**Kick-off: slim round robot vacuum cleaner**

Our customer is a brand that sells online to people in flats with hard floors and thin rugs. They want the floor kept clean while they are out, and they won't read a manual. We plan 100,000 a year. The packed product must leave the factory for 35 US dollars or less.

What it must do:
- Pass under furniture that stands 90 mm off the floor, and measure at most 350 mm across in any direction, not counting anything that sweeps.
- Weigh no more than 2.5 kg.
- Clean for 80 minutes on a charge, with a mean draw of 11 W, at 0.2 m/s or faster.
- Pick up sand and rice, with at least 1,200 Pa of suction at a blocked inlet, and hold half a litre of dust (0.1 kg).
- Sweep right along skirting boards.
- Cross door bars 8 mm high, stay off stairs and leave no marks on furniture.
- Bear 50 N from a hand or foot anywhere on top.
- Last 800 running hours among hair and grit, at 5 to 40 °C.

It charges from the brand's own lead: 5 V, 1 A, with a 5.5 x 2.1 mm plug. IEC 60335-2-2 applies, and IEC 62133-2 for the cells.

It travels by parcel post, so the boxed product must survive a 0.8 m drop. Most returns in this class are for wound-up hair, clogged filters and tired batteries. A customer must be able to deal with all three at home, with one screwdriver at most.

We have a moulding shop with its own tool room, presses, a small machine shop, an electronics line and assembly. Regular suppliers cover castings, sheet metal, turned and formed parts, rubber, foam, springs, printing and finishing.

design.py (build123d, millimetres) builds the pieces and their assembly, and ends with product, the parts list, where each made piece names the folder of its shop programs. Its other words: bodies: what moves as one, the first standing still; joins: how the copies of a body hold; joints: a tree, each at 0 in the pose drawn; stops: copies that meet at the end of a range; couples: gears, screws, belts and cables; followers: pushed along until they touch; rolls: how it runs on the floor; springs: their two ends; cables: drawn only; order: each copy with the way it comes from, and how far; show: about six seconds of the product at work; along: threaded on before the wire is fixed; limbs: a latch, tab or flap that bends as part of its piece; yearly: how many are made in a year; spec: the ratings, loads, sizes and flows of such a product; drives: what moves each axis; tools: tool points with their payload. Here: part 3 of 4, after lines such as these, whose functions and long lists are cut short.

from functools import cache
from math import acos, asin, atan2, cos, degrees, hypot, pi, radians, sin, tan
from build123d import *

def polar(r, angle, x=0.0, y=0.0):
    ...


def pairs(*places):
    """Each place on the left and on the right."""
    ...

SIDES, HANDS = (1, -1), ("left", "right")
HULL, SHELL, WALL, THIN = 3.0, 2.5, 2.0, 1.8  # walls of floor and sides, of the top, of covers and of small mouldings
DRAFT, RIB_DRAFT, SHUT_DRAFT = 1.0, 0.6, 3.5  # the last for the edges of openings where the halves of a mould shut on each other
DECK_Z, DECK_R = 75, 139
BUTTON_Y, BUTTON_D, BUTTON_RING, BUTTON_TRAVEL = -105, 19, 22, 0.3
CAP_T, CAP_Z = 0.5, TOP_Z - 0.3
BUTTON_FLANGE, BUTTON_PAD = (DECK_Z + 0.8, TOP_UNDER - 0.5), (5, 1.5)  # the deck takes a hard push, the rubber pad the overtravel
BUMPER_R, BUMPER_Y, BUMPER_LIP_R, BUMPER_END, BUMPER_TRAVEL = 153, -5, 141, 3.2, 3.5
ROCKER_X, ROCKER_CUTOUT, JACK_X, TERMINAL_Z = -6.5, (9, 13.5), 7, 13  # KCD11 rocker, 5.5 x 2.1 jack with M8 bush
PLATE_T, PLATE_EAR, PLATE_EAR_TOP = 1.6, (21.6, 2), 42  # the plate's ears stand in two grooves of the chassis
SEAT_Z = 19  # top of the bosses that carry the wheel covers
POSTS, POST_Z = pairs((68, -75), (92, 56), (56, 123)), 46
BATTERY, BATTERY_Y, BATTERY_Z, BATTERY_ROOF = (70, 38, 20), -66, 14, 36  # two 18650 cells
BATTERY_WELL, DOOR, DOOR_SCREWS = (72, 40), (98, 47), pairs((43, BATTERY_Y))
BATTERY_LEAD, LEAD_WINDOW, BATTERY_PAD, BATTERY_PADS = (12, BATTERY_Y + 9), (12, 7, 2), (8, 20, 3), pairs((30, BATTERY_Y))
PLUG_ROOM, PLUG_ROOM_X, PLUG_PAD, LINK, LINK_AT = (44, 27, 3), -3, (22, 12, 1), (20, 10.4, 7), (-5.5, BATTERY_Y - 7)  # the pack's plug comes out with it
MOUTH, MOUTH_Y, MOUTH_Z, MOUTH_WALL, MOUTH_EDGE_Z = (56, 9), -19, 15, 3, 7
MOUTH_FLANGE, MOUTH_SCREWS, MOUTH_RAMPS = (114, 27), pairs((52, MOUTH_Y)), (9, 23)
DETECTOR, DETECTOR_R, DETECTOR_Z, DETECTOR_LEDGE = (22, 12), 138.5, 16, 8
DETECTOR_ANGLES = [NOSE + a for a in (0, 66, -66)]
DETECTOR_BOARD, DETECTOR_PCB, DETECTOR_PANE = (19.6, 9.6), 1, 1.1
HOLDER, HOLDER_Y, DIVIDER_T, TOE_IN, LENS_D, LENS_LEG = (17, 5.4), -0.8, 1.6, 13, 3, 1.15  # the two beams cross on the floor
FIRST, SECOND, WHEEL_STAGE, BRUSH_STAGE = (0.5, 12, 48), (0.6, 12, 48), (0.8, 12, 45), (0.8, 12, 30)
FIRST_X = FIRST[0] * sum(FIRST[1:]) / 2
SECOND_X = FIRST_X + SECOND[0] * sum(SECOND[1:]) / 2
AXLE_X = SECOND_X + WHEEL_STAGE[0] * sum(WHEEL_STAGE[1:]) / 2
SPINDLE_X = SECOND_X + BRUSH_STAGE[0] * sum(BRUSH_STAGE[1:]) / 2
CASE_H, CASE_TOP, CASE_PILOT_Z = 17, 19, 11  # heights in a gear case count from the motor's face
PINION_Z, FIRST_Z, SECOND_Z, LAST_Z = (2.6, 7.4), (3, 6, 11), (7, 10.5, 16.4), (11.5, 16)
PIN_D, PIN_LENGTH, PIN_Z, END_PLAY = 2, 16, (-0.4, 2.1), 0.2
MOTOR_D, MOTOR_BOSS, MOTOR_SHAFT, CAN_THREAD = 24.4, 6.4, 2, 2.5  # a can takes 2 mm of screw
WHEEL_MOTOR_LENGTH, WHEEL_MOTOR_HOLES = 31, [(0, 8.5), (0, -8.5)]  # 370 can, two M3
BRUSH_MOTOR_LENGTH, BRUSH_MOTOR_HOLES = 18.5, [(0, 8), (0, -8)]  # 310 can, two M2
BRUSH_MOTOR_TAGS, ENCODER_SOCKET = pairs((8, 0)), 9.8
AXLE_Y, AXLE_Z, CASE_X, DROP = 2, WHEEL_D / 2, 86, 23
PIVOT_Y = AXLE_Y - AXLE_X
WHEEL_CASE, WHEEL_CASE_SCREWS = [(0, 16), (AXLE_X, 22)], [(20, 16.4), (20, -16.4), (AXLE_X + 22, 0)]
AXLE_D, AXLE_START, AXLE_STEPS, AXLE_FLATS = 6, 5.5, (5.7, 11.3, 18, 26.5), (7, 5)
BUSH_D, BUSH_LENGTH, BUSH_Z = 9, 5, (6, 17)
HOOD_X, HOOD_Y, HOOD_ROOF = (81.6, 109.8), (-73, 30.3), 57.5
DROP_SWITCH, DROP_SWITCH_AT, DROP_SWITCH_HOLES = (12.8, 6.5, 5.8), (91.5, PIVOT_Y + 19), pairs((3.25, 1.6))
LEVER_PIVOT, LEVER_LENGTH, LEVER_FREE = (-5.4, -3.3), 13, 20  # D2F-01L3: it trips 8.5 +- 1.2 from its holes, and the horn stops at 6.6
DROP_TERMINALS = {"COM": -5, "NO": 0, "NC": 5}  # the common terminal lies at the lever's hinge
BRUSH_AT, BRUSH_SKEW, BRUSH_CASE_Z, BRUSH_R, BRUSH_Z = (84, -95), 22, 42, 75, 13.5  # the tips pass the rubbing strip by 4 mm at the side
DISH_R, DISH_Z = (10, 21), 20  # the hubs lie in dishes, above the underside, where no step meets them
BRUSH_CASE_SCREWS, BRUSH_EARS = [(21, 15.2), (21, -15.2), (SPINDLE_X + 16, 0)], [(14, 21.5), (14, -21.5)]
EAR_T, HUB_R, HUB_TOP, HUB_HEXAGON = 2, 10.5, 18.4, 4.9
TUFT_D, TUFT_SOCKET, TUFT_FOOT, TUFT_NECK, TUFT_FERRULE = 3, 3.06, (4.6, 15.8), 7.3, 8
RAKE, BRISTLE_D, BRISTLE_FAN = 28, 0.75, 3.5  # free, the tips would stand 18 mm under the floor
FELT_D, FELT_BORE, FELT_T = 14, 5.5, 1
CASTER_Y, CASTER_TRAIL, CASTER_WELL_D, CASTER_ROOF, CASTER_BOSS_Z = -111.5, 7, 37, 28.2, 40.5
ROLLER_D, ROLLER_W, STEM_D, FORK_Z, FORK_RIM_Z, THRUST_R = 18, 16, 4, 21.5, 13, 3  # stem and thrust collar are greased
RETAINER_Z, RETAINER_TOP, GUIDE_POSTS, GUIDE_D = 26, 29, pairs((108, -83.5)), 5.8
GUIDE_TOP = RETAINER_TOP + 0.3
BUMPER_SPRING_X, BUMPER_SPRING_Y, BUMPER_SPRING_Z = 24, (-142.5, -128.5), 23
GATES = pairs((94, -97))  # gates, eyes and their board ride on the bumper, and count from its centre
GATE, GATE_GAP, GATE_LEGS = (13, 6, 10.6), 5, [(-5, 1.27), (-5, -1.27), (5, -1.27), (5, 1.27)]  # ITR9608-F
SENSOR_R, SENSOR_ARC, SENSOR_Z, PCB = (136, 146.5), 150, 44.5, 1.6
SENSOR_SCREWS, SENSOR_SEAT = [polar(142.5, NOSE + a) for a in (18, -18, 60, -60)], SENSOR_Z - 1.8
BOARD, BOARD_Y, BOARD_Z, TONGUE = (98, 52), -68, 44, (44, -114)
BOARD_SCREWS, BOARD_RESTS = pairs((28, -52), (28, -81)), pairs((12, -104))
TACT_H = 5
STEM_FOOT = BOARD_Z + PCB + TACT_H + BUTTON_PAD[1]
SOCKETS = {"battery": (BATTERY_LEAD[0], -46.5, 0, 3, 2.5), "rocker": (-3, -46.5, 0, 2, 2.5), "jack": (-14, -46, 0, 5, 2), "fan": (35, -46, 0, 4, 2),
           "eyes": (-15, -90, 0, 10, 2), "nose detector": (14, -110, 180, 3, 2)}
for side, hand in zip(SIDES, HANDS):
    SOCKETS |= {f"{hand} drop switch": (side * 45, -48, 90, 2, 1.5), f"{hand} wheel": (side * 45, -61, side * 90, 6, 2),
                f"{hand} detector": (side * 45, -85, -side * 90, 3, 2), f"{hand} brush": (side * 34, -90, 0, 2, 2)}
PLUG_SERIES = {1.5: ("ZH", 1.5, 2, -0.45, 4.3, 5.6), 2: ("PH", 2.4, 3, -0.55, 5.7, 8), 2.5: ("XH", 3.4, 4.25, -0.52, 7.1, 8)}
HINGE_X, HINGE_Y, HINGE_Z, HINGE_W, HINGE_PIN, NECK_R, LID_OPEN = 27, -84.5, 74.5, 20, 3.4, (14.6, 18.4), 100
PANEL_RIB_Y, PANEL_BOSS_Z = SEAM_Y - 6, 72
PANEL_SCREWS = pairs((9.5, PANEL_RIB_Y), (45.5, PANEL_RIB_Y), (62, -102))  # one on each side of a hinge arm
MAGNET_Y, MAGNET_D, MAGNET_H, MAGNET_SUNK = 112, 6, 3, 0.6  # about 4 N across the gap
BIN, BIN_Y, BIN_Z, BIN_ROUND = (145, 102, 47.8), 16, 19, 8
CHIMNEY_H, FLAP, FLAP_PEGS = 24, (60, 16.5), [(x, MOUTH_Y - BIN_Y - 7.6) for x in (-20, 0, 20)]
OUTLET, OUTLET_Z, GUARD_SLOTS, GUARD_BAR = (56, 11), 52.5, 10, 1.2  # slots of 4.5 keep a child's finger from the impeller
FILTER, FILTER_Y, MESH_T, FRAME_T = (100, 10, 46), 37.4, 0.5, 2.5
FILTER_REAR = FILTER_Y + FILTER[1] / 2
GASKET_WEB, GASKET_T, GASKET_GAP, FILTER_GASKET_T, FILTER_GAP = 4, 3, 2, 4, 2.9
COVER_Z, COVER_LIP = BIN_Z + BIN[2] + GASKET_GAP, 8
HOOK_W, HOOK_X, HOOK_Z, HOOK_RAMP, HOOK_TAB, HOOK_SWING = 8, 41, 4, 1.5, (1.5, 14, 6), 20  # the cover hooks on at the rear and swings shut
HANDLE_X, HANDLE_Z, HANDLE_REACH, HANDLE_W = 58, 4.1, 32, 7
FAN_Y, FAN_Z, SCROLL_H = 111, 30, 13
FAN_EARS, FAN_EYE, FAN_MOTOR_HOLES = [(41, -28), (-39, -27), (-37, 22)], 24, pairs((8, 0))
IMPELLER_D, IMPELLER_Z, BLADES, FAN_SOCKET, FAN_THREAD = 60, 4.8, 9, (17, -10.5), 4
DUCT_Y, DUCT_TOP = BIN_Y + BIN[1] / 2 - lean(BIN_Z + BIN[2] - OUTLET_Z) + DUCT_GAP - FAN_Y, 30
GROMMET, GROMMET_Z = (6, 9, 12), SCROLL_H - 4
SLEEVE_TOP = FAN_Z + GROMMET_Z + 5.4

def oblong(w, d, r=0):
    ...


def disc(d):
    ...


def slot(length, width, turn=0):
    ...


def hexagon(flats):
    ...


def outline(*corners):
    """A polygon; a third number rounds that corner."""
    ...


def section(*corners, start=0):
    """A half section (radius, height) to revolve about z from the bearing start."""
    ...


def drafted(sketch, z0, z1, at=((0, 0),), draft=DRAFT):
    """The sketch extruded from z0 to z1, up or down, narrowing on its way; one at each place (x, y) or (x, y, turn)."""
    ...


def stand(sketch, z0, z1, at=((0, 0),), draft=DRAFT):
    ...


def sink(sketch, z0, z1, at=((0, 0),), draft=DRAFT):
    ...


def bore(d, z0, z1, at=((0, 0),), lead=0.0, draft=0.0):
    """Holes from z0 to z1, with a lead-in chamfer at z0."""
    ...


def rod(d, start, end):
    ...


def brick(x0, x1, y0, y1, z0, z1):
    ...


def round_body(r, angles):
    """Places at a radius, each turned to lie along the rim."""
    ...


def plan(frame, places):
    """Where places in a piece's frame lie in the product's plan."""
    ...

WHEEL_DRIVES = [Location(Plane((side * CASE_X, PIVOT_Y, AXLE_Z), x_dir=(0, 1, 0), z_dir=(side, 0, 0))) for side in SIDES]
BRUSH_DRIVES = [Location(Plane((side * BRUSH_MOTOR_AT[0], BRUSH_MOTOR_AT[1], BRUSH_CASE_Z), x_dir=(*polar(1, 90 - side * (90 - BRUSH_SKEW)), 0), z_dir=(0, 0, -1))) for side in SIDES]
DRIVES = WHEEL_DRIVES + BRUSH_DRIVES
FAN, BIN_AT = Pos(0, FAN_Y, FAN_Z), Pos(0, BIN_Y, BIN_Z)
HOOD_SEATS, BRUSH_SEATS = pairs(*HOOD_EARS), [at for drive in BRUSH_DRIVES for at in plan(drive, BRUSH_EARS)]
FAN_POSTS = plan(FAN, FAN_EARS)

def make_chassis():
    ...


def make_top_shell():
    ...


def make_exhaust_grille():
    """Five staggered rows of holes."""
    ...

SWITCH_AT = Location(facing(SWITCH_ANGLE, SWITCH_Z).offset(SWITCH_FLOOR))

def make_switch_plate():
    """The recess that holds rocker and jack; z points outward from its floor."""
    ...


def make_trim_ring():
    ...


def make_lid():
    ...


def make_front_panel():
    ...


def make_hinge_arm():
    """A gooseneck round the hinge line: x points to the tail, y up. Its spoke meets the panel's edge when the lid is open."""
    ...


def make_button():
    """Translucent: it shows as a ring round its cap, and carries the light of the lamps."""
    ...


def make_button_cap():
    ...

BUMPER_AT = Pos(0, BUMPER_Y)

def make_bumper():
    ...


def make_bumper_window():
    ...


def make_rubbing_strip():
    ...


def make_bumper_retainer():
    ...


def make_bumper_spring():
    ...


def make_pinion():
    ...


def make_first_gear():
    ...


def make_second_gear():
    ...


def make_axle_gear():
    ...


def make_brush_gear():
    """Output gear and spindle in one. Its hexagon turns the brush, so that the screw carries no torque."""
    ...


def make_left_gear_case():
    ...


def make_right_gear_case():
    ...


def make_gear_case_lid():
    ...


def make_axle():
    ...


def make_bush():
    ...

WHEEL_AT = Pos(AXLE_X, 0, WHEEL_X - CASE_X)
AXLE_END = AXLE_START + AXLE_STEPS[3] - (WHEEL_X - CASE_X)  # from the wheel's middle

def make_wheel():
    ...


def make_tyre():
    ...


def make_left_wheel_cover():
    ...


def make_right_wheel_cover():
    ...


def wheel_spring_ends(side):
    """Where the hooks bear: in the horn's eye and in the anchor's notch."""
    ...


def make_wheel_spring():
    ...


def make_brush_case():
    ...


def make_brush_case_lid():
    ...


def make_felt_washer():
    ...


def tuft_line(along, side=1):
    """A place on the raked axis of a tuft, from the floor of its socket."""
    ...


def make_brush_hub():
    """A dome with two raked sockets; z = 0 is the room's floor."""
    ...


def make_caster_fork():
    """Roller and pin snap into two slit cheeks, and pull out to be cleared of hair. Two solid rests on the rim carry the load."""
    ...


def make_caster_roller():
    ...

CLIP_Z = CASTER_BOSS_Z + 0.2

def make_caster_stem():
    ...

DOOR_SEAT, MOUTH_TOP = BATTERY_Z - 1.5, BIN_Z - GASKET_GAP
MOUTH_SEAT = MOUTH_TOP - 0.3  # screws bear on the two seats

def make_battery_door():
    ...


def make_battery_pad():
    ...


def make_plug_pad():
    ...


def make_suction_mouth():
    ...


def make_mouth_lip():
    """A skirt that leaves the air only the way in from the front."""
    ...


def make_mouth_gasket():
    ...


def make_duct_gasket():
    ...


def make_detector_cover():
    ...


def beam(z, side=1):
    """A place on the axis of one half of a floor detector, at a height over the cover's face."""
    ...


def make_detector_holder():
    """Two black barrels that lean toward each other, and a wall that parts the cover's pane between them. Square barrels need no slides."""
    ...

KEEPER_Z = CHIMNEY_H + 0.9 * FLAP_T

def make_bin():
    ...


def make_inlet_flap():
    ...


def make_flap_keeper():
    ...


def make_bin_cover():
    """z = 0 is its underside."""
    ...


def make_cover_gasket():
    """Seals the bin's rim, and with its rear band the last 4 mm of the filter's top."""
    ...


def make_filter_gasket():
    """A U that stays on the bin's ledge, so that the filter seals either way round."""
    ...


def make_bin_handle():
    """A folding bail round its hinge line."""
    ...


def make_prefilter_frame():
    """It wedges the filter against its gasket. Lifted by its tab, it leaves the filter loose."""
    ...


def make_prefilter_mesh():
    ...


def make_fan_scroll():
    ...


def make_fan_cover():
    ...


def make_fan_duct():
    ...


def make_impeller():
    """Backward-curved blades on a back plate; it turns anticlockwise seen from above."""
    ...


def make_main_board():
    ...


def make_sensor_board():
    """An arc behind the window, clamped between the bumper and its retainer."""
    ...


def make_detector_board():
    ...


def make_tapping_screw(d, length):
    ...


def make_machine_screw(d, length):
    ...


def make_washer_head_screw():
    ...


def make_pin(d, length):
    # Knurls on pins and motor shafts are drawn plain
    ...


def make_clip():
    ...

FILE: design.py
def can(d, length, boss, shaft, holes, thread, depth=CAN_THREAD):
    """A motor's case: its face at z = 0, a pilot round the shaft, tapped holes."""
    revolve(section((0, 1.5), (boss / 2, 1.5), (boss / 2, 0), (d / 2, 0, 0.8), (d / 2, -length, 0.6), (boss / 2, -length), (boss / 2, -length - 1.2), (0, -length - 1.2)), Axis.Z)
    bore(shaft + 0.06, 1.5, -length - 1.2)
    bore(thread, 0, -depth, holes)


def make_wheel_motor():
    tail = -WHEEL_MOTOR_LENGTH
    with BuildPart() as p:
        can(MOTOR_D, WHEEL_MOTOR_LENGTH, MOTOR_BOSS, MOTOR_SHAFT, WHEEL_MOTOR_HOLES, 3)
        stand(disc(MOTOR_D - 2), tail - 1.2, tail - 2.2, draft=0)  # encoder board
        stand(oblong(3, 1.5), tail - 2.2, tail - 5, [(0, -8), (8, 0, 90)], 0)  # Hall sensors
        stand(oblong(10, 3), tail - 2.2, tail - 5, [(0, ENCODER_SOCKET - 1.5)], 0)  # socket
        bore(MOTOR_SHAFT + 0.06, tail, tail - 3)
    return p.part


def make_wheel_motor_shaft():
    tail = -WHEEL_MOTOR_LENGTH
    with BuildPart() as p:
        stand(disc(MOTOR_SHAFT), tail - 5.4, PINION_Z[1] + 0.4, draft=0)
        stand(disc(12), tail - 2.7, tail - 5, draft=0)  # encoder magnet
    return p.part


def make_brush_motor():
    with BuildPart() as p:
        can(MOTOR_D, BRUSH_MOTOR_LENGTH, MOTOR_BOSS, MOTOR_SHAFT, BRUSH_MOTOR_HOLES, 2)
        stand(oblong(0.5, 2), -BRUSH_MOTOR_LENGTH, -BRUSH_MOTOR_LENGTH - 2, BRUSH_MOTOR_TAGS, 0)  # tags
    return p.part


def make_brush_motor_shaft():
    return rod(MOTOR_SHAFT, (0, 0, -BRUSH_MOTOR_LENGTH - 1), (0, 0, PINION_Z[1] + 0.4))


def make_fan_motor():
    with BuildPart() as p:
        can(28, 15, 8, 3, FAN_MOTOR_HOLES, 2.5, FAN_THREAD)
        stand(oblong(4, 9), FAN_SOCKET[1] + 2.5, FAN_SOCKET[1] - 2.5, [(FAN_SOCKET[0] - 2, 0)], 0)  # socket of its driver
    return p.part


def make_fan_motor_shaft():
    return rod(3, (0, 0, -16), (0, 0, SCROLL_H - 2.8))


def make_grommet():
    inner, groove, outer = (d / 2 for d in GROMMET)
    with BuildPart() as p:
        revolve(section((inner, 0), (outer, 0), (outer, 2), (groove, 2), (groove, 4), (outer, 4), (outer, 6), (inner, 6)), Axis.Z)
    return p.part


def make_button_pad():
    d, h = BUTTON_PAD
    with BuildPart() as p:
        revolve(section((0, 0), (d / 2, 0), (d / 2 - 0.4, -h), (0, -h)), Axis.Z)
    return p.part


def make_battery():
    with BuildPart() as p:
        extrude(Plane.YZ * Pos(0, BATTERY[2] / 2) * oblong(BATTERY[1], BATTERY[2], 9), BATTERY[0] / 2, both=True)
    return p.part


def make_battery_socket():
    """The half of a JST SM pair that hangs on the main board's lead."""
    length, w, h = LINK
    with BuildPart() as p:
        add(brick(-3, length / 2, -w / 2, w / 2, 0, h))
        add(brick(-3, 4, 1.1 - w / 2, w / 2 - 1.1, 0.7, h - 0.7), mode=Mode.SUBTRACT)
    return p.part


def make_battery_plug():
    length, w, h = LINK
    return brick(-length / 2, 4, 1.15 - w / 2, w / 2 - 1.15, 0.75, h - 0.75)


def make_hepa_filter():
    """Pleats in a frame; z points against the way the air goes."""
    (w, t, h), pleats = FILTER, 19
    step = (w - 5) / pleats / 2
    zigzag = [(k * step - (w - 5) / 2, 1 + (t - 3.2) * (k % 2)) for k in range(2 * pleats + 1)]
    with BuildPart() as p:
        stand(oblong(w, h, 1), 0, t, draft=0)
        sink(oblong(w - 6, h - 5), 0, t, draft=0)
        extrude(Plane.XZ * outline(*zigzag, *((x, z + 1.2) for x, z in reversed(zigzag))), h / 2 - 2, both=True)
    return p.part


def make_tuft():
    """A straight bundle of nylon bristles, drawn as the floor bends it; z = 0 is the floor."""
    across = Plane(tuft_line(TUFT_FERRULE - 0.5), x_dir=(0, 1, 0), z_dir=tuft_line(1) - tuft_line(0))
    with BuildPart() as p:
        add(rod(TUFT_D, tuft_line(0), tuft_line(TUFT_FERRULE)))
        for y, z in [(-0.9, 0.55), (0, 0.55), (0.9, 0.55), (-0.45, -0.45), (0.45, -0.45)]:
            x, y, z = across.from_local_coords((y, z, 0))
            bend = (z - BRISTLE_D / 2) / (1 - cos(radians(RAKE)))
            frame = Pos(x, y, BRISTLE_D / 2) * Rot(0, 0, BRISTLE_FAN * y) * Pos(bend * sin(radians(RAKE)), 0)  # where the bristle meets the floor
            arc = Solid.revolve((Plane.YZ * disc(BRISTLE_D)).face(), RAKE, Axis((0, 0, bend), (0, 1, 0)))
            add([frame * arc, frame * rod(BRISTLE_D, (0, 0, 0), (BRUSH_R - frame.position.X, 0, 0))])
    return p.part


def make_lens():
    """A 3 mm diode or phototransistor in its barrel, its legs cropped at the board."""
    r, tip = LENS_D / 2, beam(DETECTOR_PANE + 0.3)
    axis = Location(Plane(tip, x_dir=(0, 1, 0), z_dir=beam(1) - beam(0)))
    with BuildPart() as p:
        add(axis * Solid.revolve(section((0, 0), (r, 0, r - 0.1), (r, 5.3), (0, 5.3)).face(), 360, Axis.Z))
        add([axis * leg for leg in drafted(oblong(0.5, 0.5), 5.3, 8, pairs((LENS_LEG, 0)), 0)])
        add(brick(0, 10, -2, 2, DETECTOR_LEDGE, 12), mode=Mode.SUBTRACT)
    return p.part


def make_drop_switch():
    w, d, h = DROP_SWITCH
    with BuildPart() as p:
        stand(oblong(w, d), 0, h, draft=0)
        add([brick(x - 0.45, x + 0.45, d / 2, d / 2 + 3.2, h / 2 - 0.2, h / 2 + 0.2) for x in DROP_TERMINALS.values()])
        bore(1.3, h / 2 - 1.55, h / 2 + 1.55, [LEVER_PIVOT])
        bore(2.1, 0, h, DROP_SWITCH_HOLES)
    return p.part


def make_drop_switch_lever():
    """A hinge lever with a rounded end, about its pivot."""
    with BuildPart() as p:
        stand(disc(1.2), -1.5, 1.5, draft=0)
        stand(oblong(LEVER_LENGTH, 0.3), -1.5, 1.5, [(LEVER_LENGTH / 2, -0.3)], 0)
        stand(slot(2.6, 1.5), -1.5, 1.5, [(LEVER_LENGTH, -0.8)], 0)
    return p.part


def make_tact_switch():
    with BuildPart() as p:
        stand(oblong(6, 6), 0, 3.5, draft=0)
        stand(oblong(9, 0.7), 0, 0.3, [(0, side * 2.25) for side in SIDES], 0)
        bore(3.56, 3.5, 1.5)
    return p.part


def make_tact_plunger():
    return rod(3.5, (0, 0, 1.5 + BUTTON_TRAVEL), (0, 0, TACT_H))


@cache
def make_plug(ways, pitch):
    """A JST crimp housing, which goes into its socket one way only; z = 0 is the board's top."""
    ends, d, y, rim, top = PLUG_SERIES[pitch][1:]
    w, pins = (ways - 1) * pitch + ends, [((k - (ways - 1) / 2) * pitch, 0) for k in range(ways)]
    with BuildPart() as p:
        stand(oblong(w, d), 0.8, rim, [(0, y)], 0)
        stand(oblong(w + 1.4, d + 0.8), rim, top, [(0, y)], 0)
        bore(0.7, 0.8, top, pins)
        bore(0.7 * pitch, top, rim, pins)
    return p.part


def make_light_gate():
    with BuildPart() as p:
        stand(oblong(*GATE[:2]), 0, GATE[2], draft=0)
        sink(oblong(GATE_GAP, GATE[1]), 3, GATE[2], draft=0)
    return p.part


def make_rocker_switch():
    w, h = ROCKER_CUTOUT
    with BuildPart() as p:
        stand(oblong(10.5, 15, 0.6), 0, 1.5, draft=0)
        stand(oblong(w - 0.2, h - 0.2), 0, -9, draft=0)
        for side in SIDES:
            extrude(Plane.YZ * outline((side * (h / 2 - 0.2), -1.65), (side * (h / 2 + 0.4), -1.65), (side * (h / 2 - 0.2), -6)), 2, both=True)  # snap wings
        stand(oblong(3.6, 0.6), -9, -TERMINAL_Z, [(0, side * 2.6) for side in SIDES], 0)
        sink(oblong(7.6, 12.2), 1.5, -4, draft=0)
        add(rod(1.5, (-4.2, 0, 0), (4.2, 0, 0)), mode=Mode.SUBTRACT)
    return p.part


def make_rocker():
    with BuildPart() as p:
        extrude(Plane.YZ * outline((-5.2, -1.5), (5.2, -1.5), (5.6, 1.7), (0, 2.4), (-5.2, 4)), 3.7, both=True)
        add(rod(1.4, (-4.1, 0, 0), (4.1, 0, 0)))
    return p.part


def make_jack():
    with BuildPart() as p:
        revolve(section((0, -TERMINAL_Z), (3.25, -TERMINAL_Z), (3.25, -8), (4, -8), (4, 0), (5, 0), (5, 2), (2.85, 2), (2.85, -7), (1, -7), (1, 1), (0, 1)), Axis.Z)
    return p.part


def make_jack_nut():
    with BuildPart() as p:
        stand(hexagon(13), 0, 4, [(0, 0, 30)], 0)
        bore(8, 0, 4)
    return p.part


# ---------------------------------------------------------------- assembly

FLIP = Rot(180, 0, 0)
CASTER_AT, ROLLER_AT = Pos(0, CASTER_Y), Pos(0, CASTER_Y + CASTER_TRAIL, ROLLER_D / 2) * Rot(0, 90, 0)
BRUSH_TURN = 2 * 360 / BRUSH_STAGE[2]
BRUSHES = [Location((side * BRUSH_AT[0], BRUSH_AT[1], 0), (0, 0, side * (BRUSH_SKEW + BRUSH_TURN))) for side in SIDES]
DETECTORS = [Location((x, y, DETECTOR_Z), (0, 0, turn)) for x, y, turn in round_body(DETECTOR_R, DETECTOR_ANGLES)]
DROP_SWITCHES = [Location((x, y, HOOD_ROOF + DROP_SWITCH[2] / 2), (0, turn, 0)) * Pos(0, 0, -DROP_SWITCH[2] / 2) for (x, y), turn in zip(pairs(DROP_SWITCH_AT), (0, 180))]  # the lever's hinge inboard
LEVERS = [at * Pos(*LEVER_PIVOT, DROP_SWITCH[2] / 2) * Rot(0, 0, -LEVER_FREE) for at in DROP_SWITCHES]
HOLDERS = [at * Pos(0, HOLDER_Y) for at in DETECTORS]
DETECTOR_BOARDS = [at * Pos(0, 0, DETECTOR_LEDGE + DETECTOR_PCB) * Rot(0, 180, 0) for at in DETECTORS]  # parts down
SENSORS_AT = BUMPER_AT * Pos(0, 0, SENSOR_Z)
WHEEL_MOTORS = [drive * Rot(0, 0, turn) for drive, turn in zip(WHEEL_DRIVES, (0, 180))]  # sockets up
COVER_AT, PACK_LINK = Pos(0, BIN_Y, COVER_Z), Pos(*LINK_AT, BATTERY_Z + BATTERY[2] + PLUG_PAD[2])
FILTER_AT = BIN_AT * Pos(0, FILTER_REAR, THIN) * Rot(90 - RIB_DRAFT, 0, 0) * Pos(0, FILTER[2] / 2)
TACT_AT, ROCKER_AT, JACK_AT = Pos(0, BUTTON_Y, BOARD_Z + PCB), SWITCH_AT * Pos(ROCKER_X, 0), SWITCH_AT * Pos(JACK_X, 0)
ROLLER_PIN, HANDLE_PIN = 28, 10


def socket_pins(name):
    x, y, turn, ways, pitch = SOCKETS[name]
    return [polar((k - (ways - 1) / 2) * pitch, turn, x, y) for k in range(ways)]


def plug_places(*size):
    return [Location((x, y, BOARD_Z + PCB), (0, 0, turn)) for x, y, turn, *own in SOCKETS.values() if tuple(own) == size]


PLUGS = sorted({socket[3:] for socket in SOCKETS.values()})


def over(places, z, turn=Location()):
    return [Pos(x, y, z) * turn for x, y in places]


if __name__ == "__main__":
    screw_switch, screw_small, screw_sensor, screw_8, screw_10 = (make_tapping_screw(*size) for size in ((2, 10), (2.2, 6.5), (2.2, 9.5), (2.9, 8), (2.9, 9.5)))
    screw_m2, screw_m25, screw_m3, screw_axle = (make_machine_screw(*size) for size in ((2, 4), (2.5, 5), (3, 4), (3, 8)))
    screw_washer, gear_pin, handle_pin, magnet = make_washer_head_screw(), make_pin(PIN_D, PIN_LENGTH), make_pin(PIN_D, HANDLE_PIN), make_pin(MAGNET_D, MAGNET_H)
    pinion, first_gear, second_gear, axle_gear, brush_gear = make_pinion(), make_first_gear(), make_second_gear(), make_axle_gear(), make_brush_gear()
    case_lid, axle, bush, wheel, tyre, wheel_spring = make_gear_case_lid(), make_axle(), make_bush(), make_wheel(), make_tyre(), make_wheel_spring()
    wheel_motor, wheel_shaft, drop_switch, drop_lever = make_wheel_motor(), make_wheel_motor_shaft(), make_drop_switch(), make_drop_switch_lever()
    brush_case, brush_lid, brush_motor, brush_shaft = make_brush_case(), make_brush_case_lid(), make_brush_motor(), make_brush_motor_shaft()
    brush_hub, tuft, felt, hinge_arm, bumper_spring = make_brush_hub(), make_tuft(), make_felt_washer(), make_hinge_arm(), make_bumper_spring()
    detector_cover, detector_board, light_gate, grommet, battery_pad = make_detector_cover(), make_detector_board(), make_light_gate(), make_grommet(), make_battery_pad()
    detector_holder, diode, phototransistor = make_detector_holder(), make_lens(), make_lens()
    assembly = Compound(children=[
        Location() * make_chassis(),  # Chassis-1
        Location() * make_top_shell(),  # Top shell-1
        Location() * make_trim_ring(),  # Trim ring-1
        Location() * make_front_panel(),  # Front panel-1
        Location() * make_exhaust_grille(),  # Exhaust grille-1
        Location() * make_lid(),  # Lid-1
        *[at * hinge_arm for at in over(pairs((HINGE_X, HINGE_Y)), HINGE_Z, Location(Plane.YZ))],  # Hinge arm
        *[Pos(0, MAGNET_Y, z) * magnet for z in (DECK_Z - MAGNET_SUNK - MAGNET_H, DECK_Z + 0.2)],  # Magnet
        Pos(0, BUTTON_Y) * make_button(),  # Button-1
        Pos(0, BUTTON_Y, CAP_Z) * make_button_cap(),  # Button cap-1
        Pos(0, BUTTON_Y, STEM_FOOT) * make_button_pad(),  # Button pad-1
        SWITCH_AT * make_switch_plate(),  # Switch plate-1
        ROCKER_AT * make_rocker_switch(),  # Rocker switch-1
        ROCKER_AT * make_rocker(),  # Rocker-1
        JACK_AT * make_jack(),  # Charging jack-1
        JACK_AT * Pos(0, 0, -PLATE_T - 4) * make_jack_nut(),  # Jack nut-1
        BUMPER_AT * make_bumper(),  # Bumper-1
        BUMPER_AT * make_bumper_window(),  # Bumper window-1
        BUMPER_AT * make_rubbing_strip(),  # Rubbing strip-1
        BUMPER_AT * make_bumper_retainer(),  # Bumper retainer-1
        *[at * bumper_spring for at in over(pairs((BUMPER_SPRING_X, BUMPER_SPRING_Y[0])), BUMPER_SPRING_Z, Rot(-90, 0, 0))],  # Bumper spring
        *[at * screw_washer for at in over(GUIDE_POSTS, GUIDE_TOP)],  # Guide screw
        WHEEL_DRIVES[0] * make_left_gear_case(),  # Left gear case-1
        WHEEL_DRIVES[1] * make_right_gear_case(),  # Right gear case-1
        *[drive * case_lid for drive in WHEEL_DRIVES],  # Gear case lid
        *[at * wheel_motor for at in WHEEL_MOTORS],  # Wheel motor
        *[drive * wheel_shaft for drive in WHEEL_DRIVES],  # Wheel motor shaft
        *[drive * at * screw_m3 for drive in WHEEL_DRIVES for at in over(WHEEL_MOTOR_HOLES, WALL)],  # Wheel motor screw
        *[drive * pinion for drive in DRIVES],  # Pinion
        *[drive * Pos(FIRST_X, 0) * first_gear for drive in DRIVES],  # First gear
        *[drive * Pos(SECOND_X, 0) * second_gear for drive in DRIVES],  # Second gear
        *[drive * Pos(x, 0, z) * gear_pin for drive in DRIVES for x, z in zip((FIRST_X, SECOND_X), PIN_Z)],  # Gear pin
        *[drive * at * screw_small for drive, screws in zip(DRIVES, [WHEEL_CASE_SCREWS] * 2 + [BRUSH_CASE_SCREWS] * 2) for at in over(screws, CASE_TOP)],  # Case screw
        *[drive * Pos(AXLE_X, 0) * axle_gear for drive in WHEEL_DRIVES],  # Axle gear
        *[drive * Pos(AXLE_X, 0, AXLE_START) * axle for drive in WHEEL_DRIVES],  # Axle
        *[drive * Pos(AXLE_X, 0, z) * bush for drive in WHEEL_DRIVES for z in BUSH_Z],  # Bush
        *[drive * WHEEL_AT * wheel for drive in WHEEL_DRIVES],  # Wheel
        *[drive * WHEEL_AT * tyre for drive in WHEEL_DRIVES],  # Tyre
        *[drive * WHEEL_AT * Pos(0, 0, AXLE_END + WALL) * screw_axle for drive in WHEEL_DRIVES],  # Wheel screw
        Location() * make_left_wheel_cover(),  # Left wheel cover-1
        Location() * make_right_wheel_cover(),  # Right wheel cover-1
        *[at * screw_8 for at in over(HOOD_SEATS, SEAT_Z + WALL)],  # Cover screw
        *[Location(Plane(a, z_dir=b - a)) * wheel_spring for a, b in map(wheel_spring_ends, SIDES)],  # Wheel spring
        *[at * drop_switch for at in DROP_SWITCHES],  # Drop switch
        *[at * drop_lever for at in LEVERS],  # Drop switch lever
        *[at * screw_switch for switch in DROP_SWITCHES for at in over(plan(switch, DROP_SWITCH_HOLES), HOOD_ROOF + DROP_SWITCH[2])],  # Switch screw
        *[drive * brush_case for drive in BRUSH_DRIVES],  # Brush case
        *[drive * brush_lid for drive in BRUSH_DRIVES],  # Brush case lid
        *[drive * brush_motor for drive in BRUSH_DRIVES],  # Brush motor
        *[drive * brush_shaft for drive in BRUSH_DRIVES],  # Brush motor shaft
        *[drive * at * screw_m2 for drive in BRUSH_DRIVES for at in over(BRUSH_MOTOR_HOLES, WALL)],  # Brush motor screw
        *[drive * Pos(SPINDLE_X, 0) * Rot(0, 0, -side * BRUSH_TURN) * brush_gear for side, drive in zip(SIDES, BRUSH_DRIVES)],  # Brush gear
        *[drive * at * screw_small for drive in BRUSH_DRIVES for at in over(BRUSH_EARS, CASE_H - EAR_T, FLIP)],  # Brush case screw
        *[at * felt for at in over(pairs(BRUSH_AT), DISH_Z - FELT_T)],  # Felt washer
        *[at * brush_hub for at in BRUSHES],  # Brush hub
        *[at * Rot(0, 0, turn) * tuft for at in BRUSHES for turn in (0, 180)],  # Bristle tuft
        *[at * Pos(0, 0, BRUSH_Z - 1.5) * FLIP * screw_small for at in BRUSHES],  # Brush screw
        CASTER_AT * make_caster_fork(),  # Caster fork-1
        CASTER_AT * make_caster_stem(),  # Caster stem-1
        CASTER_AT * Pos(0, 0, CLIP_Z) * Rot(0, 0, 90) * make_clip(),  # Caster clip-1
        ROLLER_AT * make_caster_roller(),  # Caster roller-1
        ROLLER_AT * Pos(0, 0, -ROLLER_PIN / 2) * make_pin(PIN_D, ROLLER_PIN),  # Roller pin-1
        Pos(0, BATTERY_Y, BATTERY_Z) * make_battery(),  # Battery-1
        PACK_LINK * Pos(0, 0, -PLUG_PAD[2]) * make_plug_pad(),  # Plug pad-1
        PACK_LINK * make_battery_socket(),  # Battery socket-1
        PACK_LINK * make_battery_plug(),  # Battery plug-1
        *[at * battery_pad for at in over(BATTERY_PADS, BATTERY_ROOF - BATTERY_PAD[2])],  # Battery pad
        Pos(0, BATTERY_Y) * make_battery_door(),  # Battery door-1
        *[at * screw_sensor for at in over(DOOR_SCREWS, DOOR_SEAT, FLIP)],  # Door screw
        Pos(0, MOUTH_Y) * make_suction_mouth(),  # Suction mouth-1
        Pos(0, MOUTH_Y) * make_mouth_lip(),  # Mouth lip-1
        Pos(0, MOUTH_Y, MOUTH_TOP) * make_mouth_gasket(),  # Mouth gasket-1
        *[at * screw_small for at in over(MOUTH_SCREWS, MOUTH_SEAT)],  # Mouth screw
        BIN_AT * make_bin(),  # Bin-1
        BIN_AT * Pos(0, 0, CHIMNEY_H) * make_inlet_flap(),  # Inlet flap-1
        BIN_AT * Pos(0, 0, KEEPER_Z) * make_flap_keeper(),  # Flap keeper-1
        FILTER_AT * make_hepa_filter(),  # HEPA filter-1
        FILTER_AT * Pos(0, 0, -FILTER_GAP) * make_filter_gasket(),  # Filter gasket-1
        FILTER_AT * Pos(0, 0, FILTER[1]) * make_prefilter_frame(),  # Prefilter frame-1
        FILTER_AT * Pos(0, 0, FILTER[1] + FRAME_T) * make_prefilter_mesh(),  # Prefilter mesh-1
        COVER_AT * make_bin_cover(),  # Bin cover-1
        COVER_AT * Pos(0, 0, -GASKET_T) * make_cover_gasket(),  # Cover gasket-1
        COVER_AT * Pos(0, 0, HANDLE_Z) * make_bin_handle(),  # Bin handle-1
        *[COVER_AT * Pos(side * (HANDLE_X + 3.2), 0, HANDLE_Z) * Rot(0, -90 * side, 0) * handle_pin for side in SIDES],  # Handle pin
        FAN * make_fan_scroll(),  # Fan scroll-1
        FAN * make_fan_cover(),  # Fan cover-1
        FAN * make_fan_duct(),  # Fan duct-1
        FAN * make_impeller(),  # Impeller-1
        FAN * make_fan_motor(),  # Fan motor-1
        FAN * make_fan_motor_shaft(),  # Fan motor shaft-1
        FAN * Pos(0, DUCT_Y, OUTLET_Z - FAN_Z) * Rot(90 - DRAFT, 0, 0) * make_duct_gasket(),  # Duct gasket-1
        *[FAN * at * screw_m25 for at in over(FAN_MOTOR_HOLES, WALL)],  # Fan motor screw
        *[FAN * at * grommet for at in over(FAN_EARS, GROMMET_Z)],  # Grommet
        *[at * screw_washer for at in over(FAN_POSTS, SLEEVE_TOP)],  # Fan screw
        Pos(0, 0, BOARD_Z) * make_main_board(),  # Main board-1
        *[at * make_plug(2, 1.5) for at in plug_places(2, 1.5)],  # Plug ZH2
        *[at * make_plug(2, 2) for at in plug_places(2, 2)],  # Plug PH2
        *[at * make_plug(3, 2) for at in plug_places(3, 2)],  # Plug PH3
        *[at * make_plug(4, 2) for at in plug_places(4, 2)],  # Plug PH4
        *[at * make_plug(5, 2) for at in plug_places(5, 2)],  # Plug PH5
        *[at * make_plug(6, 2) for at in plug_places(6, 2)],  # Plug PH6
        *[at * make_plug(10, 2) for at in plug_places(10, 2)],  # Plug PH10
        *[at * make_plug(2, 2.5) for at in plug_places(2, 2.5)],  # Plug XH2
        *[at * make_plug(3, 2.5) for at in plug_places(3, 2.5)],  # Plug XH3
        TACT_AT * make_tact_switch(),  # Tact switch-1
        TACT_AT * make_tact_plunger(),  # Tact switch plunger-1
        *[at * screw_small for at in over(BOARD_SCREWS, BOARD_Z + PCB)],  # Board screw
        SENSORS_AT * make_sensor_board(),  # Sensor board-1
        *[SENSORS_AT * at * light_gate for at in over(GATES, PCB)],  # Light gate
        *[BUMPER_AT * at * screw_sensor for at in over(SENSOR_SCREWS, SENSOR_SEAT, FLIP)],  # Sensor screw

        *[at * detector_cover for at in DETECTORS],  # Detector cover
        *[at * detector_holder for at in HOLDERS],  # Detector holder
        *[at * diode for at in HOLDERS],  # Infrared diode
        *[at * Rot(0, 0, 180) * phototransistor for at in HOLDERS],  # Phototransistor
        *[at * detector_board for at in DETECTOR_BOARDS],  # Detector board
        *[at * screw_small for at in over(PANEL_SCREWS, PANEL_BOSS_Z - WALL, FLIP)],  # Panel screw
        *[at * screw_10 for at in over(POSTS, POST_Z - SHELL, FLIP)],  # Body screw
    ])


# ---------------------------------------------------------------- product

def made(name, material, finish, **more):
    return {name: {"folder": name.lower().replace(" ", "_"), "material": material, "finish": finish, **more}}


def unit(bought, grams, finish, material, **more):
    return {"bought": bought, "grams": grams, "finish": finish, "material": material, **more}


def tapped(places, d, pitch, depth=CAN_THREAD):
    return [{"male": False, "d": d, "pitch": pitch, "from": [x, y, 0], "to": [x, y, -depth]} for x, y in places]


def copies(name, first, last=None):
    return [f"{name}-{k}" for k in (range(first, last + 1) if last else range(1, first + 1))]


def plug_name(ways, pitch):
    return f"Plug {PLUG_SERIES[pitch][0]}{ways}"


def point(frame, x=0.0, y=0.0, z=0.0):
    return [round(v, 3) for v in (frame * Pos(x, y, z)).position]


def heading(frame, x=0.0, y=0.0, z=1.0):
    return [round(v, 5) for v in (frame * Pos(x, y, z)).position - frame.position]


def put(names, way=None, travel=30, **more):
    return {"put": [names] if isinstance(names, str) else names, **({"from": list(way), "travel": travel} if way else {}), **more}


def hinge(name, on, frame, x=0.0, z=0.0, **more):
    return {"name": name, "type": "hinge", "on": on, "moves": name, "at": point(frame, x, 0, z), "axis": heading(frame), **more}


def slide(name, at, axis, travel, **more):
    return {"name": name, "type": "slide", "on": "frame", "moves": name, "at": list(at), "axis": list(axis), "range": [0, travel], **more}


UP, DOWN, AHEAD, BACK, ACROSS = (0, 0, 1), (0, 0, -1), (0, -1, 0), (0, 1, 0), Rot(0, 90, 0)
MATT, GLOSS, VIOLET, INNER, NATURAL, SMOKE = "#1c1c1e plastic", "#09090b plastic", "#7b7d9a", "#262628 plastic", "#ece8dc plastic", "clear"
WHEEL_MOTOR, BRUSH_MOTOR = "DC motor 370, 7.4 V 4500 rpm 1.2 W, with knurled shaft and Hall encoder", "DC motor 310, 7.4 V 6400 rpm 0.7 W, with knurled shaft"
FAN_MOTOR = "brushless motor 28 x 15, 7.4 V 16000 rpm 8.5 W, with knurled shaft, driver and two ball bearings"
PACK_PLUG = "wire-to-wire connector JST SM, 3 ways, 3 A"
MICROSWITCH, TACT, ROCKER = "microswitch D2F-01L3 with lever, 12.8 x 6.5 x 5.8, 30 V 0.1 A", "tactile switch 6 x 6 x 5, 12 V 50 mA, 2.5 N", "rocker switch KCD11, 30 V 3 A"

pieces = {
    **made("Chassis", "ABS", MATT), **made("Top shell", "ABS", MATT), **made("Trim ring", "ABS", VIOLET + " paint"),
    **made("Front panel", "ABS", GLOSS), **made("Lid", "ABS", GLOSS), **made("Hinge arm", "ABS", MATT), **made("Button", "PC", "#23222e plastic"),
    **made("Button cap", "aluminium 5052-H32", "aluminium"),
    **made("Exhaust grille", "ABS", GLOSS), **made("Switch plate", "ABS", MATT),
    **made("Bumper", "ABS", MATT), **made("Bumper window", "PC", "#07060c plastic"), **made("Rubbing strip", "rubber EPDM", VIOLET + " plastic"),
    **made("Bumper retainer", "ABS", INNER), **made("Bumper spring", "stainless steel 304", "stainless steel"),
    **made("Left gear case", "ABS", INNER), **made("Right gear case", "ABS", INNER), **made("Gear case lid", "ABS", INNER),
    **made("Pinion", "acetal (POM)", NATURAL), **made("First gear", "PA6", NATURAL), **made("Second gear", "acetal (POM)", NATURAL),
    **made("Axle gear", "PA6", NATURAL), **made("Bush", "sintered bronze", "bronze"),
    **made("Axle", "cold-heading steel C10C", "zinc steel", threads=[{"male": False, "d": 3, "pitch": 0.5, "from": [0, 0, AXLE_STEPS[3]], "to": [0, 0, AXLE_STEPS[3] - 7.5]}]),
    **made("Wheel", "ABS", INNER), **made("Tyre", "TPE", "black rubber"), **made("Wheel spring", "stainless steel 304", "stainless steel"),
    **made("Left wheel cover", "ABS", INNER), **made("Right wheel cover", "ABS", INNER),
    **made("Brush case", "acetal (POM)", INNER), **made("Brush case lid", "acetal (POM)", INNER), **made("Brush gear", "PA6", NATURAL),
    **made("Brush hub", "PA6", MATT), **made("Felt washer", "felt", "grey felt"),
    **made("Caster fork", "acetal (POM)", MATT), **made("Caster roller", "PA6", NATURAL), **made("Caster stem", "cold-heading steel C10C", "zinc steel"),
    **made("Battery door", "ABS", MATT), **made("Battery pad", "foam", "black foam"), **made("Plug pad", "foam", "black foam"),
    **made("Suction mouth", "ABS", INNER), **made("Mouth lip", "rubber EPDM", "black rubber"), **made("Mouth gasket", "foam", "black foam"),
    **made("Bin", "ABS", SMOKE), **made("Bin cover", "ABS", SMOKE), **made("Bin handle", "ABS", MATT), **made("Inlet flap", "silicone", "grey rubber"),
    **made("Flap keeper", "ABS", INNER), **made("Cover gasket", "foam", "black foam"), **made("Filter gasket", "foam", "black foam"),
    **made("Prefilter frame", "ABS", INNER), **made("Prefilter mesh", "fabric", "white fabric"),
    **made("Fan scroll", "ABS", "grey plastic"), **made("Fan cover", "ABS", "grey plastic"), **made("Fan duct", "ABS", "grey plastic"),
    **made("Impeller", "PA6-GF30", INNER), **made("Duct gasket", "foam", "black foam"), **made("Detector cover", "PC", "clear"), **made("Detector holder", "ABS", MATT),
    **made("Main board", "FR4", "#1d6b3c plastic"), **made("Sensor board", "FR4", "#1d6b3c plastic"), **made("Detector board", "FR4", "#1d6b3c plastic"),
    "Wheel motor": unit(WHEEL_MOTOR, 62, "zinc steel", "steel", threads=tapped(WHEEL_MOTOR_HOLES, 3, 0.5)), "Wheel motor shaft": unit(WHEEL_MOTOR, 3, "steel", "steel"),
    "Brush motor": unit(BRUSH_MOTOR, 30, "zinc steel", "steel", threads=tapped(BRUSH_MOTOR_HOLES, 2, 0.4)), "Brush motor shaft": unit(BRUSH_MOTOR, 0.7, "steel", "steel"),
    "Fan motor": unit(FAN_MOTOR, 48, "zinc steel", "steel", threads=tapped(FAN_MOTOR_HOLES, 2.5, 0.45, FAN_THREAD)), "Fan motor shaft": unit(FAN_MOTOR, 1.5, "steel", "steel"),
    "Battery": unit("lithium-ion battery pack 2S 18650, 7.4 V 2600 mAh, with protection board and thermistor", 100, "blue plastic", "PVC"),
    "Battery socket": unit(PACK_PLUG, 0.8, "black plastic", "PA6"), "Battery plug": unit(PACK_PLUG, 0.6, "black plastic", "PA6"),
    "Drop switch": unit(MICROSWITCH, 0.6, "black plastic", "PA6"), "Drop switch lever": unit(MICROSWITCH, 0.1, "stainless steel", "steel"),
    "Tact switch": unit(TACT, 0.2, "black plastic", "PA6"), "Tact switch plunger": unit(TACT, 0.1, "black plastic", "PA6"),
    "Rocker switch": unit(ROCKER, 1.5, "black plastic", "PA6"), "Rocker": unit(ROCKER, 0.4, "black plastic", "PA6"),
    "Light gate": unit("slotted optical sensor ITR9608-F, 5 mm gap, 3.3 V", 0.7, "black plastic", "PC"),
    "Infrared diode": unit("infrared diode 3 mm without flange, 940 nm 50 mA", 0.1, "clear", "PC"), "Phototransistor": unit("phototransistor 3 mm without flange, 940 nm", 0.1, "black plastic", "PC"),
    "HEPA filter": unit("pleated HEPA filter 100 x 46 x 10, washable", 12, "white plastic", "PET"),
    "Bristle tuft": unit("nylon bristle tuft 3 x 73", 0.3, "black plastic", "PA6", flexible=True),
    "Grommet": unit("rubber grommet 6 x 9 x 12", 0.5, "black rubber", "rubber"),
    **{f"{name} screw": unit("washer head tapping screw 2.9 x 8", 0.9, "zinc steel", "steel", threads=[{"male": True, "d": 2.9, "pitch": -1.3, "from": [0, 0, 0], "to": [0, 0, -8]}]) for name in ("Guide", "Fan")},
    **{f"{name} pin": unit(f"steel pin 2 x {length}, knurled at one end", 0.025 * length, "steel", "steel") for name, length in (("Roller", ROLLER_PIN), ("Handle", HANDLE_PIN))},
    **{plug_name(*size): unit(f"crimp plug JST {plug_name(*size)[5:]}", 0.1 * size[0], "white plastic", "PA6") for size in PLUGS},
    "Charging jack": {"bought": "JACK 5.5x2.1", "finish": "black plastic"}, "Jack nut": {"bought": "ISO4035 M8x1"}, "Magnet": {"bought": "MAGNET 6x3"},
    "Gear pin": {"bought": f"ISO2338 2x{PIN_LENGTH}"}, "Caster clip": {"bought": "DIN6799 3.2"}, "Button pad": {"bought": "FOOT 5x1.5"},
    "Wheel motor screw": {"bought": "ISO7045 M3x4"}, "Wheel screw": {"bought": "ISO7045 M3x8"}, "Brush motor screw": {"bought": "ISO7045 M2x4"}, "Fan motor screw": {"bought": "ISO7045 M2.5x5"},
    **{f"{name} screw": {"bought": "TAPPING 2.2x6.5"} for name in ("Case", "Brush case", "Brush", "Mouth", "Board", "Panel")},
    "Door screw": {"bought": "TAPPING 2.2x9.5"}, "Body screw": {"bought": "TAPPING 2.9x9.5"},
    "Cover screw": {"bought": "TAPPING 2.9x8"}, "Sensor screw": {"bought": "TAPPING 2.2x9.5"}, "Switch screw": {"bought": "TAPPING 2x10"},
}

bodies = {
    "frame": ["Chassis-1"],
    "bumper": ["Bumper-1", "Bumper window-1", "Rubbing strip-1", "Bumper retainer-1", "Sensor board-1", *copies("Light gate", 2), *copies("Sensor screw", 4)],
    "lid": ["Lid-1", "Hinge arm-1", "Hinge arm-2", "Magnet-2"],
    "button": ["Button-1", "Button cap-1", "Button pad-1", "Tact switch plunger-1"], "rocker": ["Rocker-1"],
    "caster": ["Caster fork-1", "Caster stem-1", "Caster clip-1", "Roller pin-1"], "caster roller": ["Caster roller-1"],
    "fan": ["Impeller-1", "Fan motor shaft-1"],
    "bin": ["Bin-1", "Inlet flap-1", "Flap keeper-1", "HEPA filter-1", "Filter gasket-1", "Prefilter frame-1", "Prefilter mesh-1", "Bin cover-1", "Cover gasket-1", "Handle pin-1", "Handle pin-2"],
    "bin handle": ["Bin handle-1"],
}
joints = [
    slide("bumper", (0, GUIDE_POSTS[0][1], RETAINER_Z), BACK, BUMPER_TRAVEL),  # a knock on one side also turns it by 1 degree in its slots
    hinge("lid", "frame", Pos(0, HINGE_Y, HINGE_Z) * ACROSS, range=[0, LID_OPEN]),  # magnets hold it shut, its weight open
    slide("button", (0, BUTTON_Y, DECK_Z), DOWN, BUTTON_TRAVEL, holds_by=["Tact switch plunger-1", "Tact switch-1"]),
    hinge("rocker", "frame", ROCKER_AT * ACROSS, range=[0, 20], holds_by=["Rocker-1", "Rocker switch-1"]),
    hinge("caster", "frame", CASTER_AT, z=CASTER_ROOF), hinge("caster roller", "caster", ROLLER_AT),
    hinge("fan", "frame", FAN),
    slide("bin", point(BIN_AT), UP, 64, comes_out=True, holds_by="hand", after={"lid": LID_OPEN}),
    hinge("bin handle", "bin", COVER_AT * Pos(0, 0, HANDLE_Z) * Rot(0, -90, 0), range=[0, 180], after={"lid": LID_OPEN}, holds_by="hand"),
]
stops = [{"joint": "bumper", "at": at, "between": ["Bumper retainer-1", "Chassis-1"]} for at in (0, BUMPER_TRAVEL)] + [
    {"joint": "lid", "at": 0, "between": ["Lid-1", "Top shell-1"]}, {"joint": "lid", "at": LID_OPEN, "between": ["Hinge arm-1", "Front panel-1"]},
    {"joint": "bin", "at": 0, "between": ["Bin-1", "Chassis-1"]}]
joins = [
    ["Trim ring-1", "Top shell-1", "glue"], ["Exhaust grille-1", "Top shell-1", "glue"], ["Bumper window-1", "Bumper-1", "glue"],
    ["Rocker switch-1", "Switch plate-1", "snap"], ["Magnet-1", "Top shell-1", "glue"], ["Magnet-2", "Lid-1", "glue"],
    *([arm, "Lid-1", "weld"] for arm in copies("Hinge arm", 2)),
    ["Rubbing strip-1", "Bumper-1", "snap"], ["Button cap-1", "Button-1", "glue"],
    ["Caster stem-1", "Caster fork-1", "press"], ["Roller pin-1", "Caster fork-1", "snap"],
    *([pad, "Chassis-1", "glue"] for pad in copies("Battery pad", 2)), ["Plug pad-1", "Battery-1", "glue"], ["Battery socket-1", "Plug pad-1", "rests"],
    ["Mouth gasket-1", "Suction mouth-1", "glue"],
    ["Flap keeper-1", "Bin-1", "weld"], ["Prefilter mesh-1", "Prefilter frame-1", "glue"], ["Filter gasket-1", "Bin-1", "glue"],
    ["Cover gasket-1", "Bin cover-1", "glue"], ["Bin cover-1", "Bin-1", "snap"],
    *([pin, "Bin cover-1", "press"] for pin in copies("Handle pin", 2)),
    *([screw, "Fan motor-1", "glue"] for screw in copies("Fan motor screw", 2)),  # thread lock of a cyanoacrylate grade, which spares the plastics
    ["Impeller-1", "Fan motor shaft-1", "press"], ["Fan cover-1", "Fan scroll-1", "weld"], ["Fan duct-1", "Fan cover-1", "weld"], ["Duct gasket-1", "Fan duct-1", "glue"],
    ["Tact switch-1", "Main board-1", "solder"], ["Button pad-1", "Button-1", "glue"], ["Button pad-1", "Tact switch plunger-1", "rests"],
    *([gate, "Sensor board-1", "solder"] for gate in copies("Light gate", 2)),
    *([f"{lens}-{k}", f"Detector board-{k}", "solder"] for k in (1, 2, 3) for lens in ("Infrared diode", "Phototransistor")),
    *([f"Detector cover-{k}", other, "glue"] for k in (1, 2, 3) for other in ("Chassis-1", f"Detector board-{k}")),  # hot melt, which peels off for a repair
]
couples, followers, springs, drives, modules = [], [], [], [], []


def gear_train(k, name, on, frame, case, motor, screws, last, stage):
    """Bodies, joints and meshes of gear train k; returns the steps that build it up to its output gear."""
    out, shaft, pins = heading(frame), motor.replace("motor", "motor shaft"), copies("Gear pin", 2 * k - 1, 2 * k)
    driven = (name, last)
    for part, x, gears, (_, small, large) in (("second gear", SECOND_X, [f"Second gear-{k}"], stage), ("first gear", FIRST_X, [f"First gear-{k}"], SECOND), ("rotor", 0, [f"Pinion-{k}", shaft], FIRST)):
        bodies[f"{name} {part}"] = gears
        joints.append(hinge(f"{name} {part}", on, frame, x, SECOND_Z[0]))
        couples.append({"follows": f"{name} {part}", "drive": driven[0], "ratio": -large / small, "between": [gears[0], driven[1]]})
        driven = (f"{name} {part}", gears[0])
    joins.extend([[f"Pinion-{k}", shaft, "press"], *([pin, case, "press"] for pin in pins)])
    joins.extend([screw, motor, "glue"] for screw in screws)  # thread lock of a cyanoacrylate grade, which spares the plastics
    return [put(case), put([motor, shaft], heading(frame, z=-1)), put(screws, out), put(f"Pinion-{k}", out), put(pins, out), put(f"First gear-{k}", out), put(f"Second gear-{k}", out)]


for k, (side, hand) in enumerate(zip(SIDES, HANDS), 1):
    # Wheel module: motor, 60 : 1 and wheel on a sprung arm
    frame, arm, name, case, cover = WHEEL_DRIVES[k - 1], f"{hand} arm", f"{hand} wheel", f"{hand.title()} gear case-1", f"{hand.title()} wheel cover-1"
    out, lid, bushes, case_screws = heading(frame), f"Gear case lid-{k}", copies("Bush", 2 * k - 1, 2 * k), copies("Case screw", 3 * k - 2, 3 * k)
    motor_screws = copies("Wheel motor screw", 2 * k - 1, 2 * k)
    bodies[arm] = [case, lid, f"Wheel motor-{k}", *motor_screws, *bushes, *case_screws, *copies("Gear pin", 2 * k - 1, 2 * k)]
    bodies[name] = [f"{part}-{k}" for part in ("Wheel", "Tyre", "Axle", "Axle gear", "Wheel screw")]
    bodies[f"{hand} drop switch"] = [f"Drop switch lever-{k}"]
    joints += [hinge(arm, "frame", Pos(side * CASE_X, PIVOT_Y, AXLE_Z) * Rot(0, -90, 0), range=[0, DROP], lifted=True),
               hinge(name, arm, frame, AXLE_X, LAST_Z[0]),
               hinge(f"{hand} drop switch", "frame", LEVERS[k - 1], range=[0, LEVER_FREE])]
    steps = gear_train(k, name, arm, frame, case, f"Wheel motor-{k}", motor_screws, f"Axle gear-{k}", WHEEL_STAGE)
    stops += [{"joint": arm, "at": at, "between": [part, cover]} for at, part in ((0, lid), (DROP, case))]
    followers.append({"joint": f"{hand} drop switch", "between": [f"Drop switch lever-{k}", case], "toward": -1})
    joins += [[bushes[0], case, "press"], [bushes[1], lid, "press"], [f"Axle gear-{k}", f"Axle-{k}", "press"], [f"Tyre-{k}", f"Wheel-{k}", "overmould"]]
    joins.append([f"Wheel screw-{k}", f"Axle-{k}", "glue"])  # thread lock of a cyanoacrylate grade, which spares the plastics
    eye, anchor = wheel_spring_ends(side)
    springs.append({"copy": f"Wheel spring-{k}", "from": [arm, list(eye)], "to": ["frame", list(anchor)]})
    drives.append({"joint": name, "by": [f"Wheel motor-{k}", f"Wheel motor shaft-{k}"], "rated": 0.1, "peak": 0.3, "speed": 450, "brake": False})
    modules += [
        {"group": f"{hand} axle", "steps": [put(f"Axle-{k}"), put(f"Axle gear-{k}", out)]},
        {"group": f"{hand} case lid", "steps": [put(lid), put(bushes[1], heading(frame, z=-1))]},
        {"group": f"{hand} tyred wheel", "steps": [put(f"Wheel-{k}"), put(f"Tyre-{k}", out)]},
        {"group": f"{hand} wheel arm", "steps": [steps[0], put(bushes[0], out), *steps[1:], put(f"@{hand} axle", out), put(f"@{hand} case lid", out), put(case_screws, out), put(f"@{hand} tyred wheel", out), put(f"Wheel screw-{k}", out)]},
        put(f"@{hand} wheel arm", UP, 60), put(cover, UP, 60), put(copies("Cover screw", 6)[k - 1::2], UP),
        put([f"Drop switch-{k}", f"Drop switch lever-{k}"], UP), put(copies("Switch screw", 2 * k - 1, 2 * k), UP), put(f"Wheel spring-{k}", UP)]

    # Side brush: motor, 40 : 1 and a hub with two tufts
    frame, name, case, tufts = BRUSH_DRIVES[k - 1], f"{hand} brush", f"Brush case-{k}", copies("Bristle tuft", 2 * k - 1, 2 * k)
    bodies[name] = [f"Brush hub-{k}", f"Brush gear-{k}", f"Brush screw-{k}", *tufts]
    joints.append(hinge(name, "frame", frame, SPINDLE_X, CASE_H))
    steps = gear_train(k + 2, name, "frame", frame, case, f"Brush motor-{k}", copies("Brush motor screw", 2 * k - 1, 2 * k), f"Brush gear-{k}", BRUSH_STAGE)
    joins += [[f"Felt washer-{k}", "Chassis-1", "glue"], *([tuft, f"Brush hub-{k}", "glue"] for tuft in tufts)]
    drives.append({"joint": name, "by": [f"Brush motor-{k}", f"Brush motor shaft-{k}"], "rated": 0.025, "peak": 0.1, "speed": 960, "brake": False})
    modules += [
        {"group": f"{hand} brush drive", "steps": [*steps, put(f"Brush gear-{k}", DOWN), put(f"Brush case lid-{k}", DOWN), put(copies("Case screw", 3 * k + 4, 3 * k + 6), DOWN)]},
        put(f"@{hand} brush drive", UP, 50), put(copies("Brush case screw", 2 * k - 1, 2 * k), UP), put(f"Felt washer-{k}", DOWN),
        {"group": f"{hand} side brush", "steps": [put(f"Brush hub-{k}"), *(put(tuft, heading(BRUSHES[k - 1], *(tuft_line(1, way) - tuft_line(0, way)))) for tuft, way in zip(tufts, SIDES))]}]

    springs.append({"copy": f"Bumper spring-{k}", **{end: [body, [side * BUMPER_SPRING_X, y, BUMPER_SPRING_Z]] for end, body, y in zip(("from", "to"), ("bumper", "frame"), BUMPER_SPRING_Y)}})

drives.append({"joint": "fan", "by": ["Fan motor-1", "Fan motor shaft-1"], "rated": 0.004, "peak": 0.005, "speed": 96000, "brake": False})
OUTWARD, INWARD = heading(SWITCH_AT), heading(SWITCH_AT, z=-1)
order = [
    put("Chassis-1"),
    *({"group": f"floor detector {k}", "steps": [
        put(f"Detector cover-{k}"), put(f"Detector holder-{k}", UP),
        *(put(f"{lens}-{k}", heading(at, *(beam(1, side) - beam(0, side)))) for lens, side in zip(("Infrared diode", "Phototransistor"), SIDES)),
        put(f"Detector board-{k}", UP)]} for k, at in enumerate(HOLDERS, 1)),
    *(put(f"@floor detector {k}", UP) for k in (1, 2, 3)),
    put("Mouth lip-1", UP), put("Suction mouth-1", UP), put(copies("Mouth screw", 2), UP), put("Mouth gasket-1", UP),
    {"group": "roller", "steps": [put("Caster roller-1"), put("Roller pin-1", (1, 0, 0))]},
    {"group": "caster", "steps": [put("Caster fork-1"), put("Caster stem-1", DOWN), put("@roller", DOWN)]},
    put("@caster", DOWN, 45), put("Caster clip-1", AHEAD, 10),
    *modules,
    {"group": "fan", "steps": [put("Fan scroll-1"), put(copies("Grommet", 3), UP), put(["Fan motor-1", "Fan motor shaft-1"], DOWN), put(copies("Fan motor screw", 2), UP),
                               put("Impeller-1", UP), put("Fan cover-1", UP), put("Fan duct-1", UP), put("Duct gasket-1", AHEAD)]},
    put("@fan", UP, 50), put(copies("Fan screw", 3), UP),
    {"group": "controller", "steps": [put("Main board-1"), put(["Tact switch-1", "Tact switch plunger-1"], UP)]},
    put("@controller", UP), put(copies("Board screw", 4), UP),
    {"group": "power panel", "steps": [put("Switch plate-1"), put(["Rocker switch-1", "Rocker-1"], OUTWARD), put("Charging jack-1", OUTWARD), put("Jack nut-1", INWARD)]},
    put("@power panel", UP, 40), put(copies("Bumper spring", 2), UP),
    {"group": "eyes", "steps": [put("Sensor board-1"), put(copies("Light gate", 2), UP)]},
    {"group": "bumper", "steps": [put("Bumper-1"), put("Bumper window-1", AHEAD), put("Rubbing strip-1", AHEAD), put("@eyes", DOWN, 50), put("Bumper retainer-1", DOWN, 45), put(copies("Sensor screw", 4), DOWN, 40)]},
    put("@bumper", UP, 70), put(copies("Guide screw", 2), UP, 60),
    # All leads are plugged and laid while the body is open: the top shell carries none.
    put([plug for size in PLUGS for plug in copies(plug_name(*size), len(plug_places(*size)))], UP, 15),
    {"group": "prefilter", "steps": [put("Prefilter frame-1"), put("Prefilter mesh-1", AHEAD)]},
    {"group": "bin top", "steps": [put("Bin cover-1"), put("Cover gasket-1", DOWN), put("Bin handle-1", UP), put("Handle pin-1", (1, 0, 0)), put("Handle pin-2", (-1, 0, 0))]},
    {"group": "bin", "steps": [put("Bin-1"), put("Inlet flap-1", UP), put("Flap keeper-1", UP), put("Filter gasket-1", UP, 50), put("HEPA filter-1", UP, 50), put("@prefilter", UP, 50),
                               put("@bin top", turn={"at": point(COVER_AT, 0, BIN[1] / 2, -HOOK_Z), "axis": [-1, 0, 0], "angle": HOOK_SWING}, path=[[0, 1.5, 0], [0, 0, 30]])]},
    {"group": "lid", "steps": [put("Lid-1"), put(copies("Hinge arm", 2), DOWN), put("Magnet-2", DOWN)]},
    {"group": "button", "steps": [put("Button-1"), put("Button cap-1", UP), put("Button pad-1", DOWN)]},
    {"group": "top", "steps": [put("Top shell-1"), put("Exhaust grille-1", BACK), put("Magnet-1", UP), put("Trim ring-1", UP), put("@bin", UP, 64),
                               put("@lid", UP), put("@button", UP), put("Front panel-1", UP), put(copies("Panel screw", len(PANEL_SCREWS)), DOWN)]},
    put("@top", UP, 75), put(copies("Body screw", 6), DOWN, 50),
    {"group": "pack", "steps": [put("Battery-1"), put("Plug pad-1", UP), put(["Battery socket-1", "Battery plug-1"], UP)]},
    put(copies("Battery pad", 2), DOWN), put("@pack", DOWN, 40), put("Battery door-1", DOWN), put(copies("Door screw", 2), DOWN),
    put("@left side brush", DOWN), put("@right side brush", DOWN), put(copies("Brush screw", 2), DOWN),
]
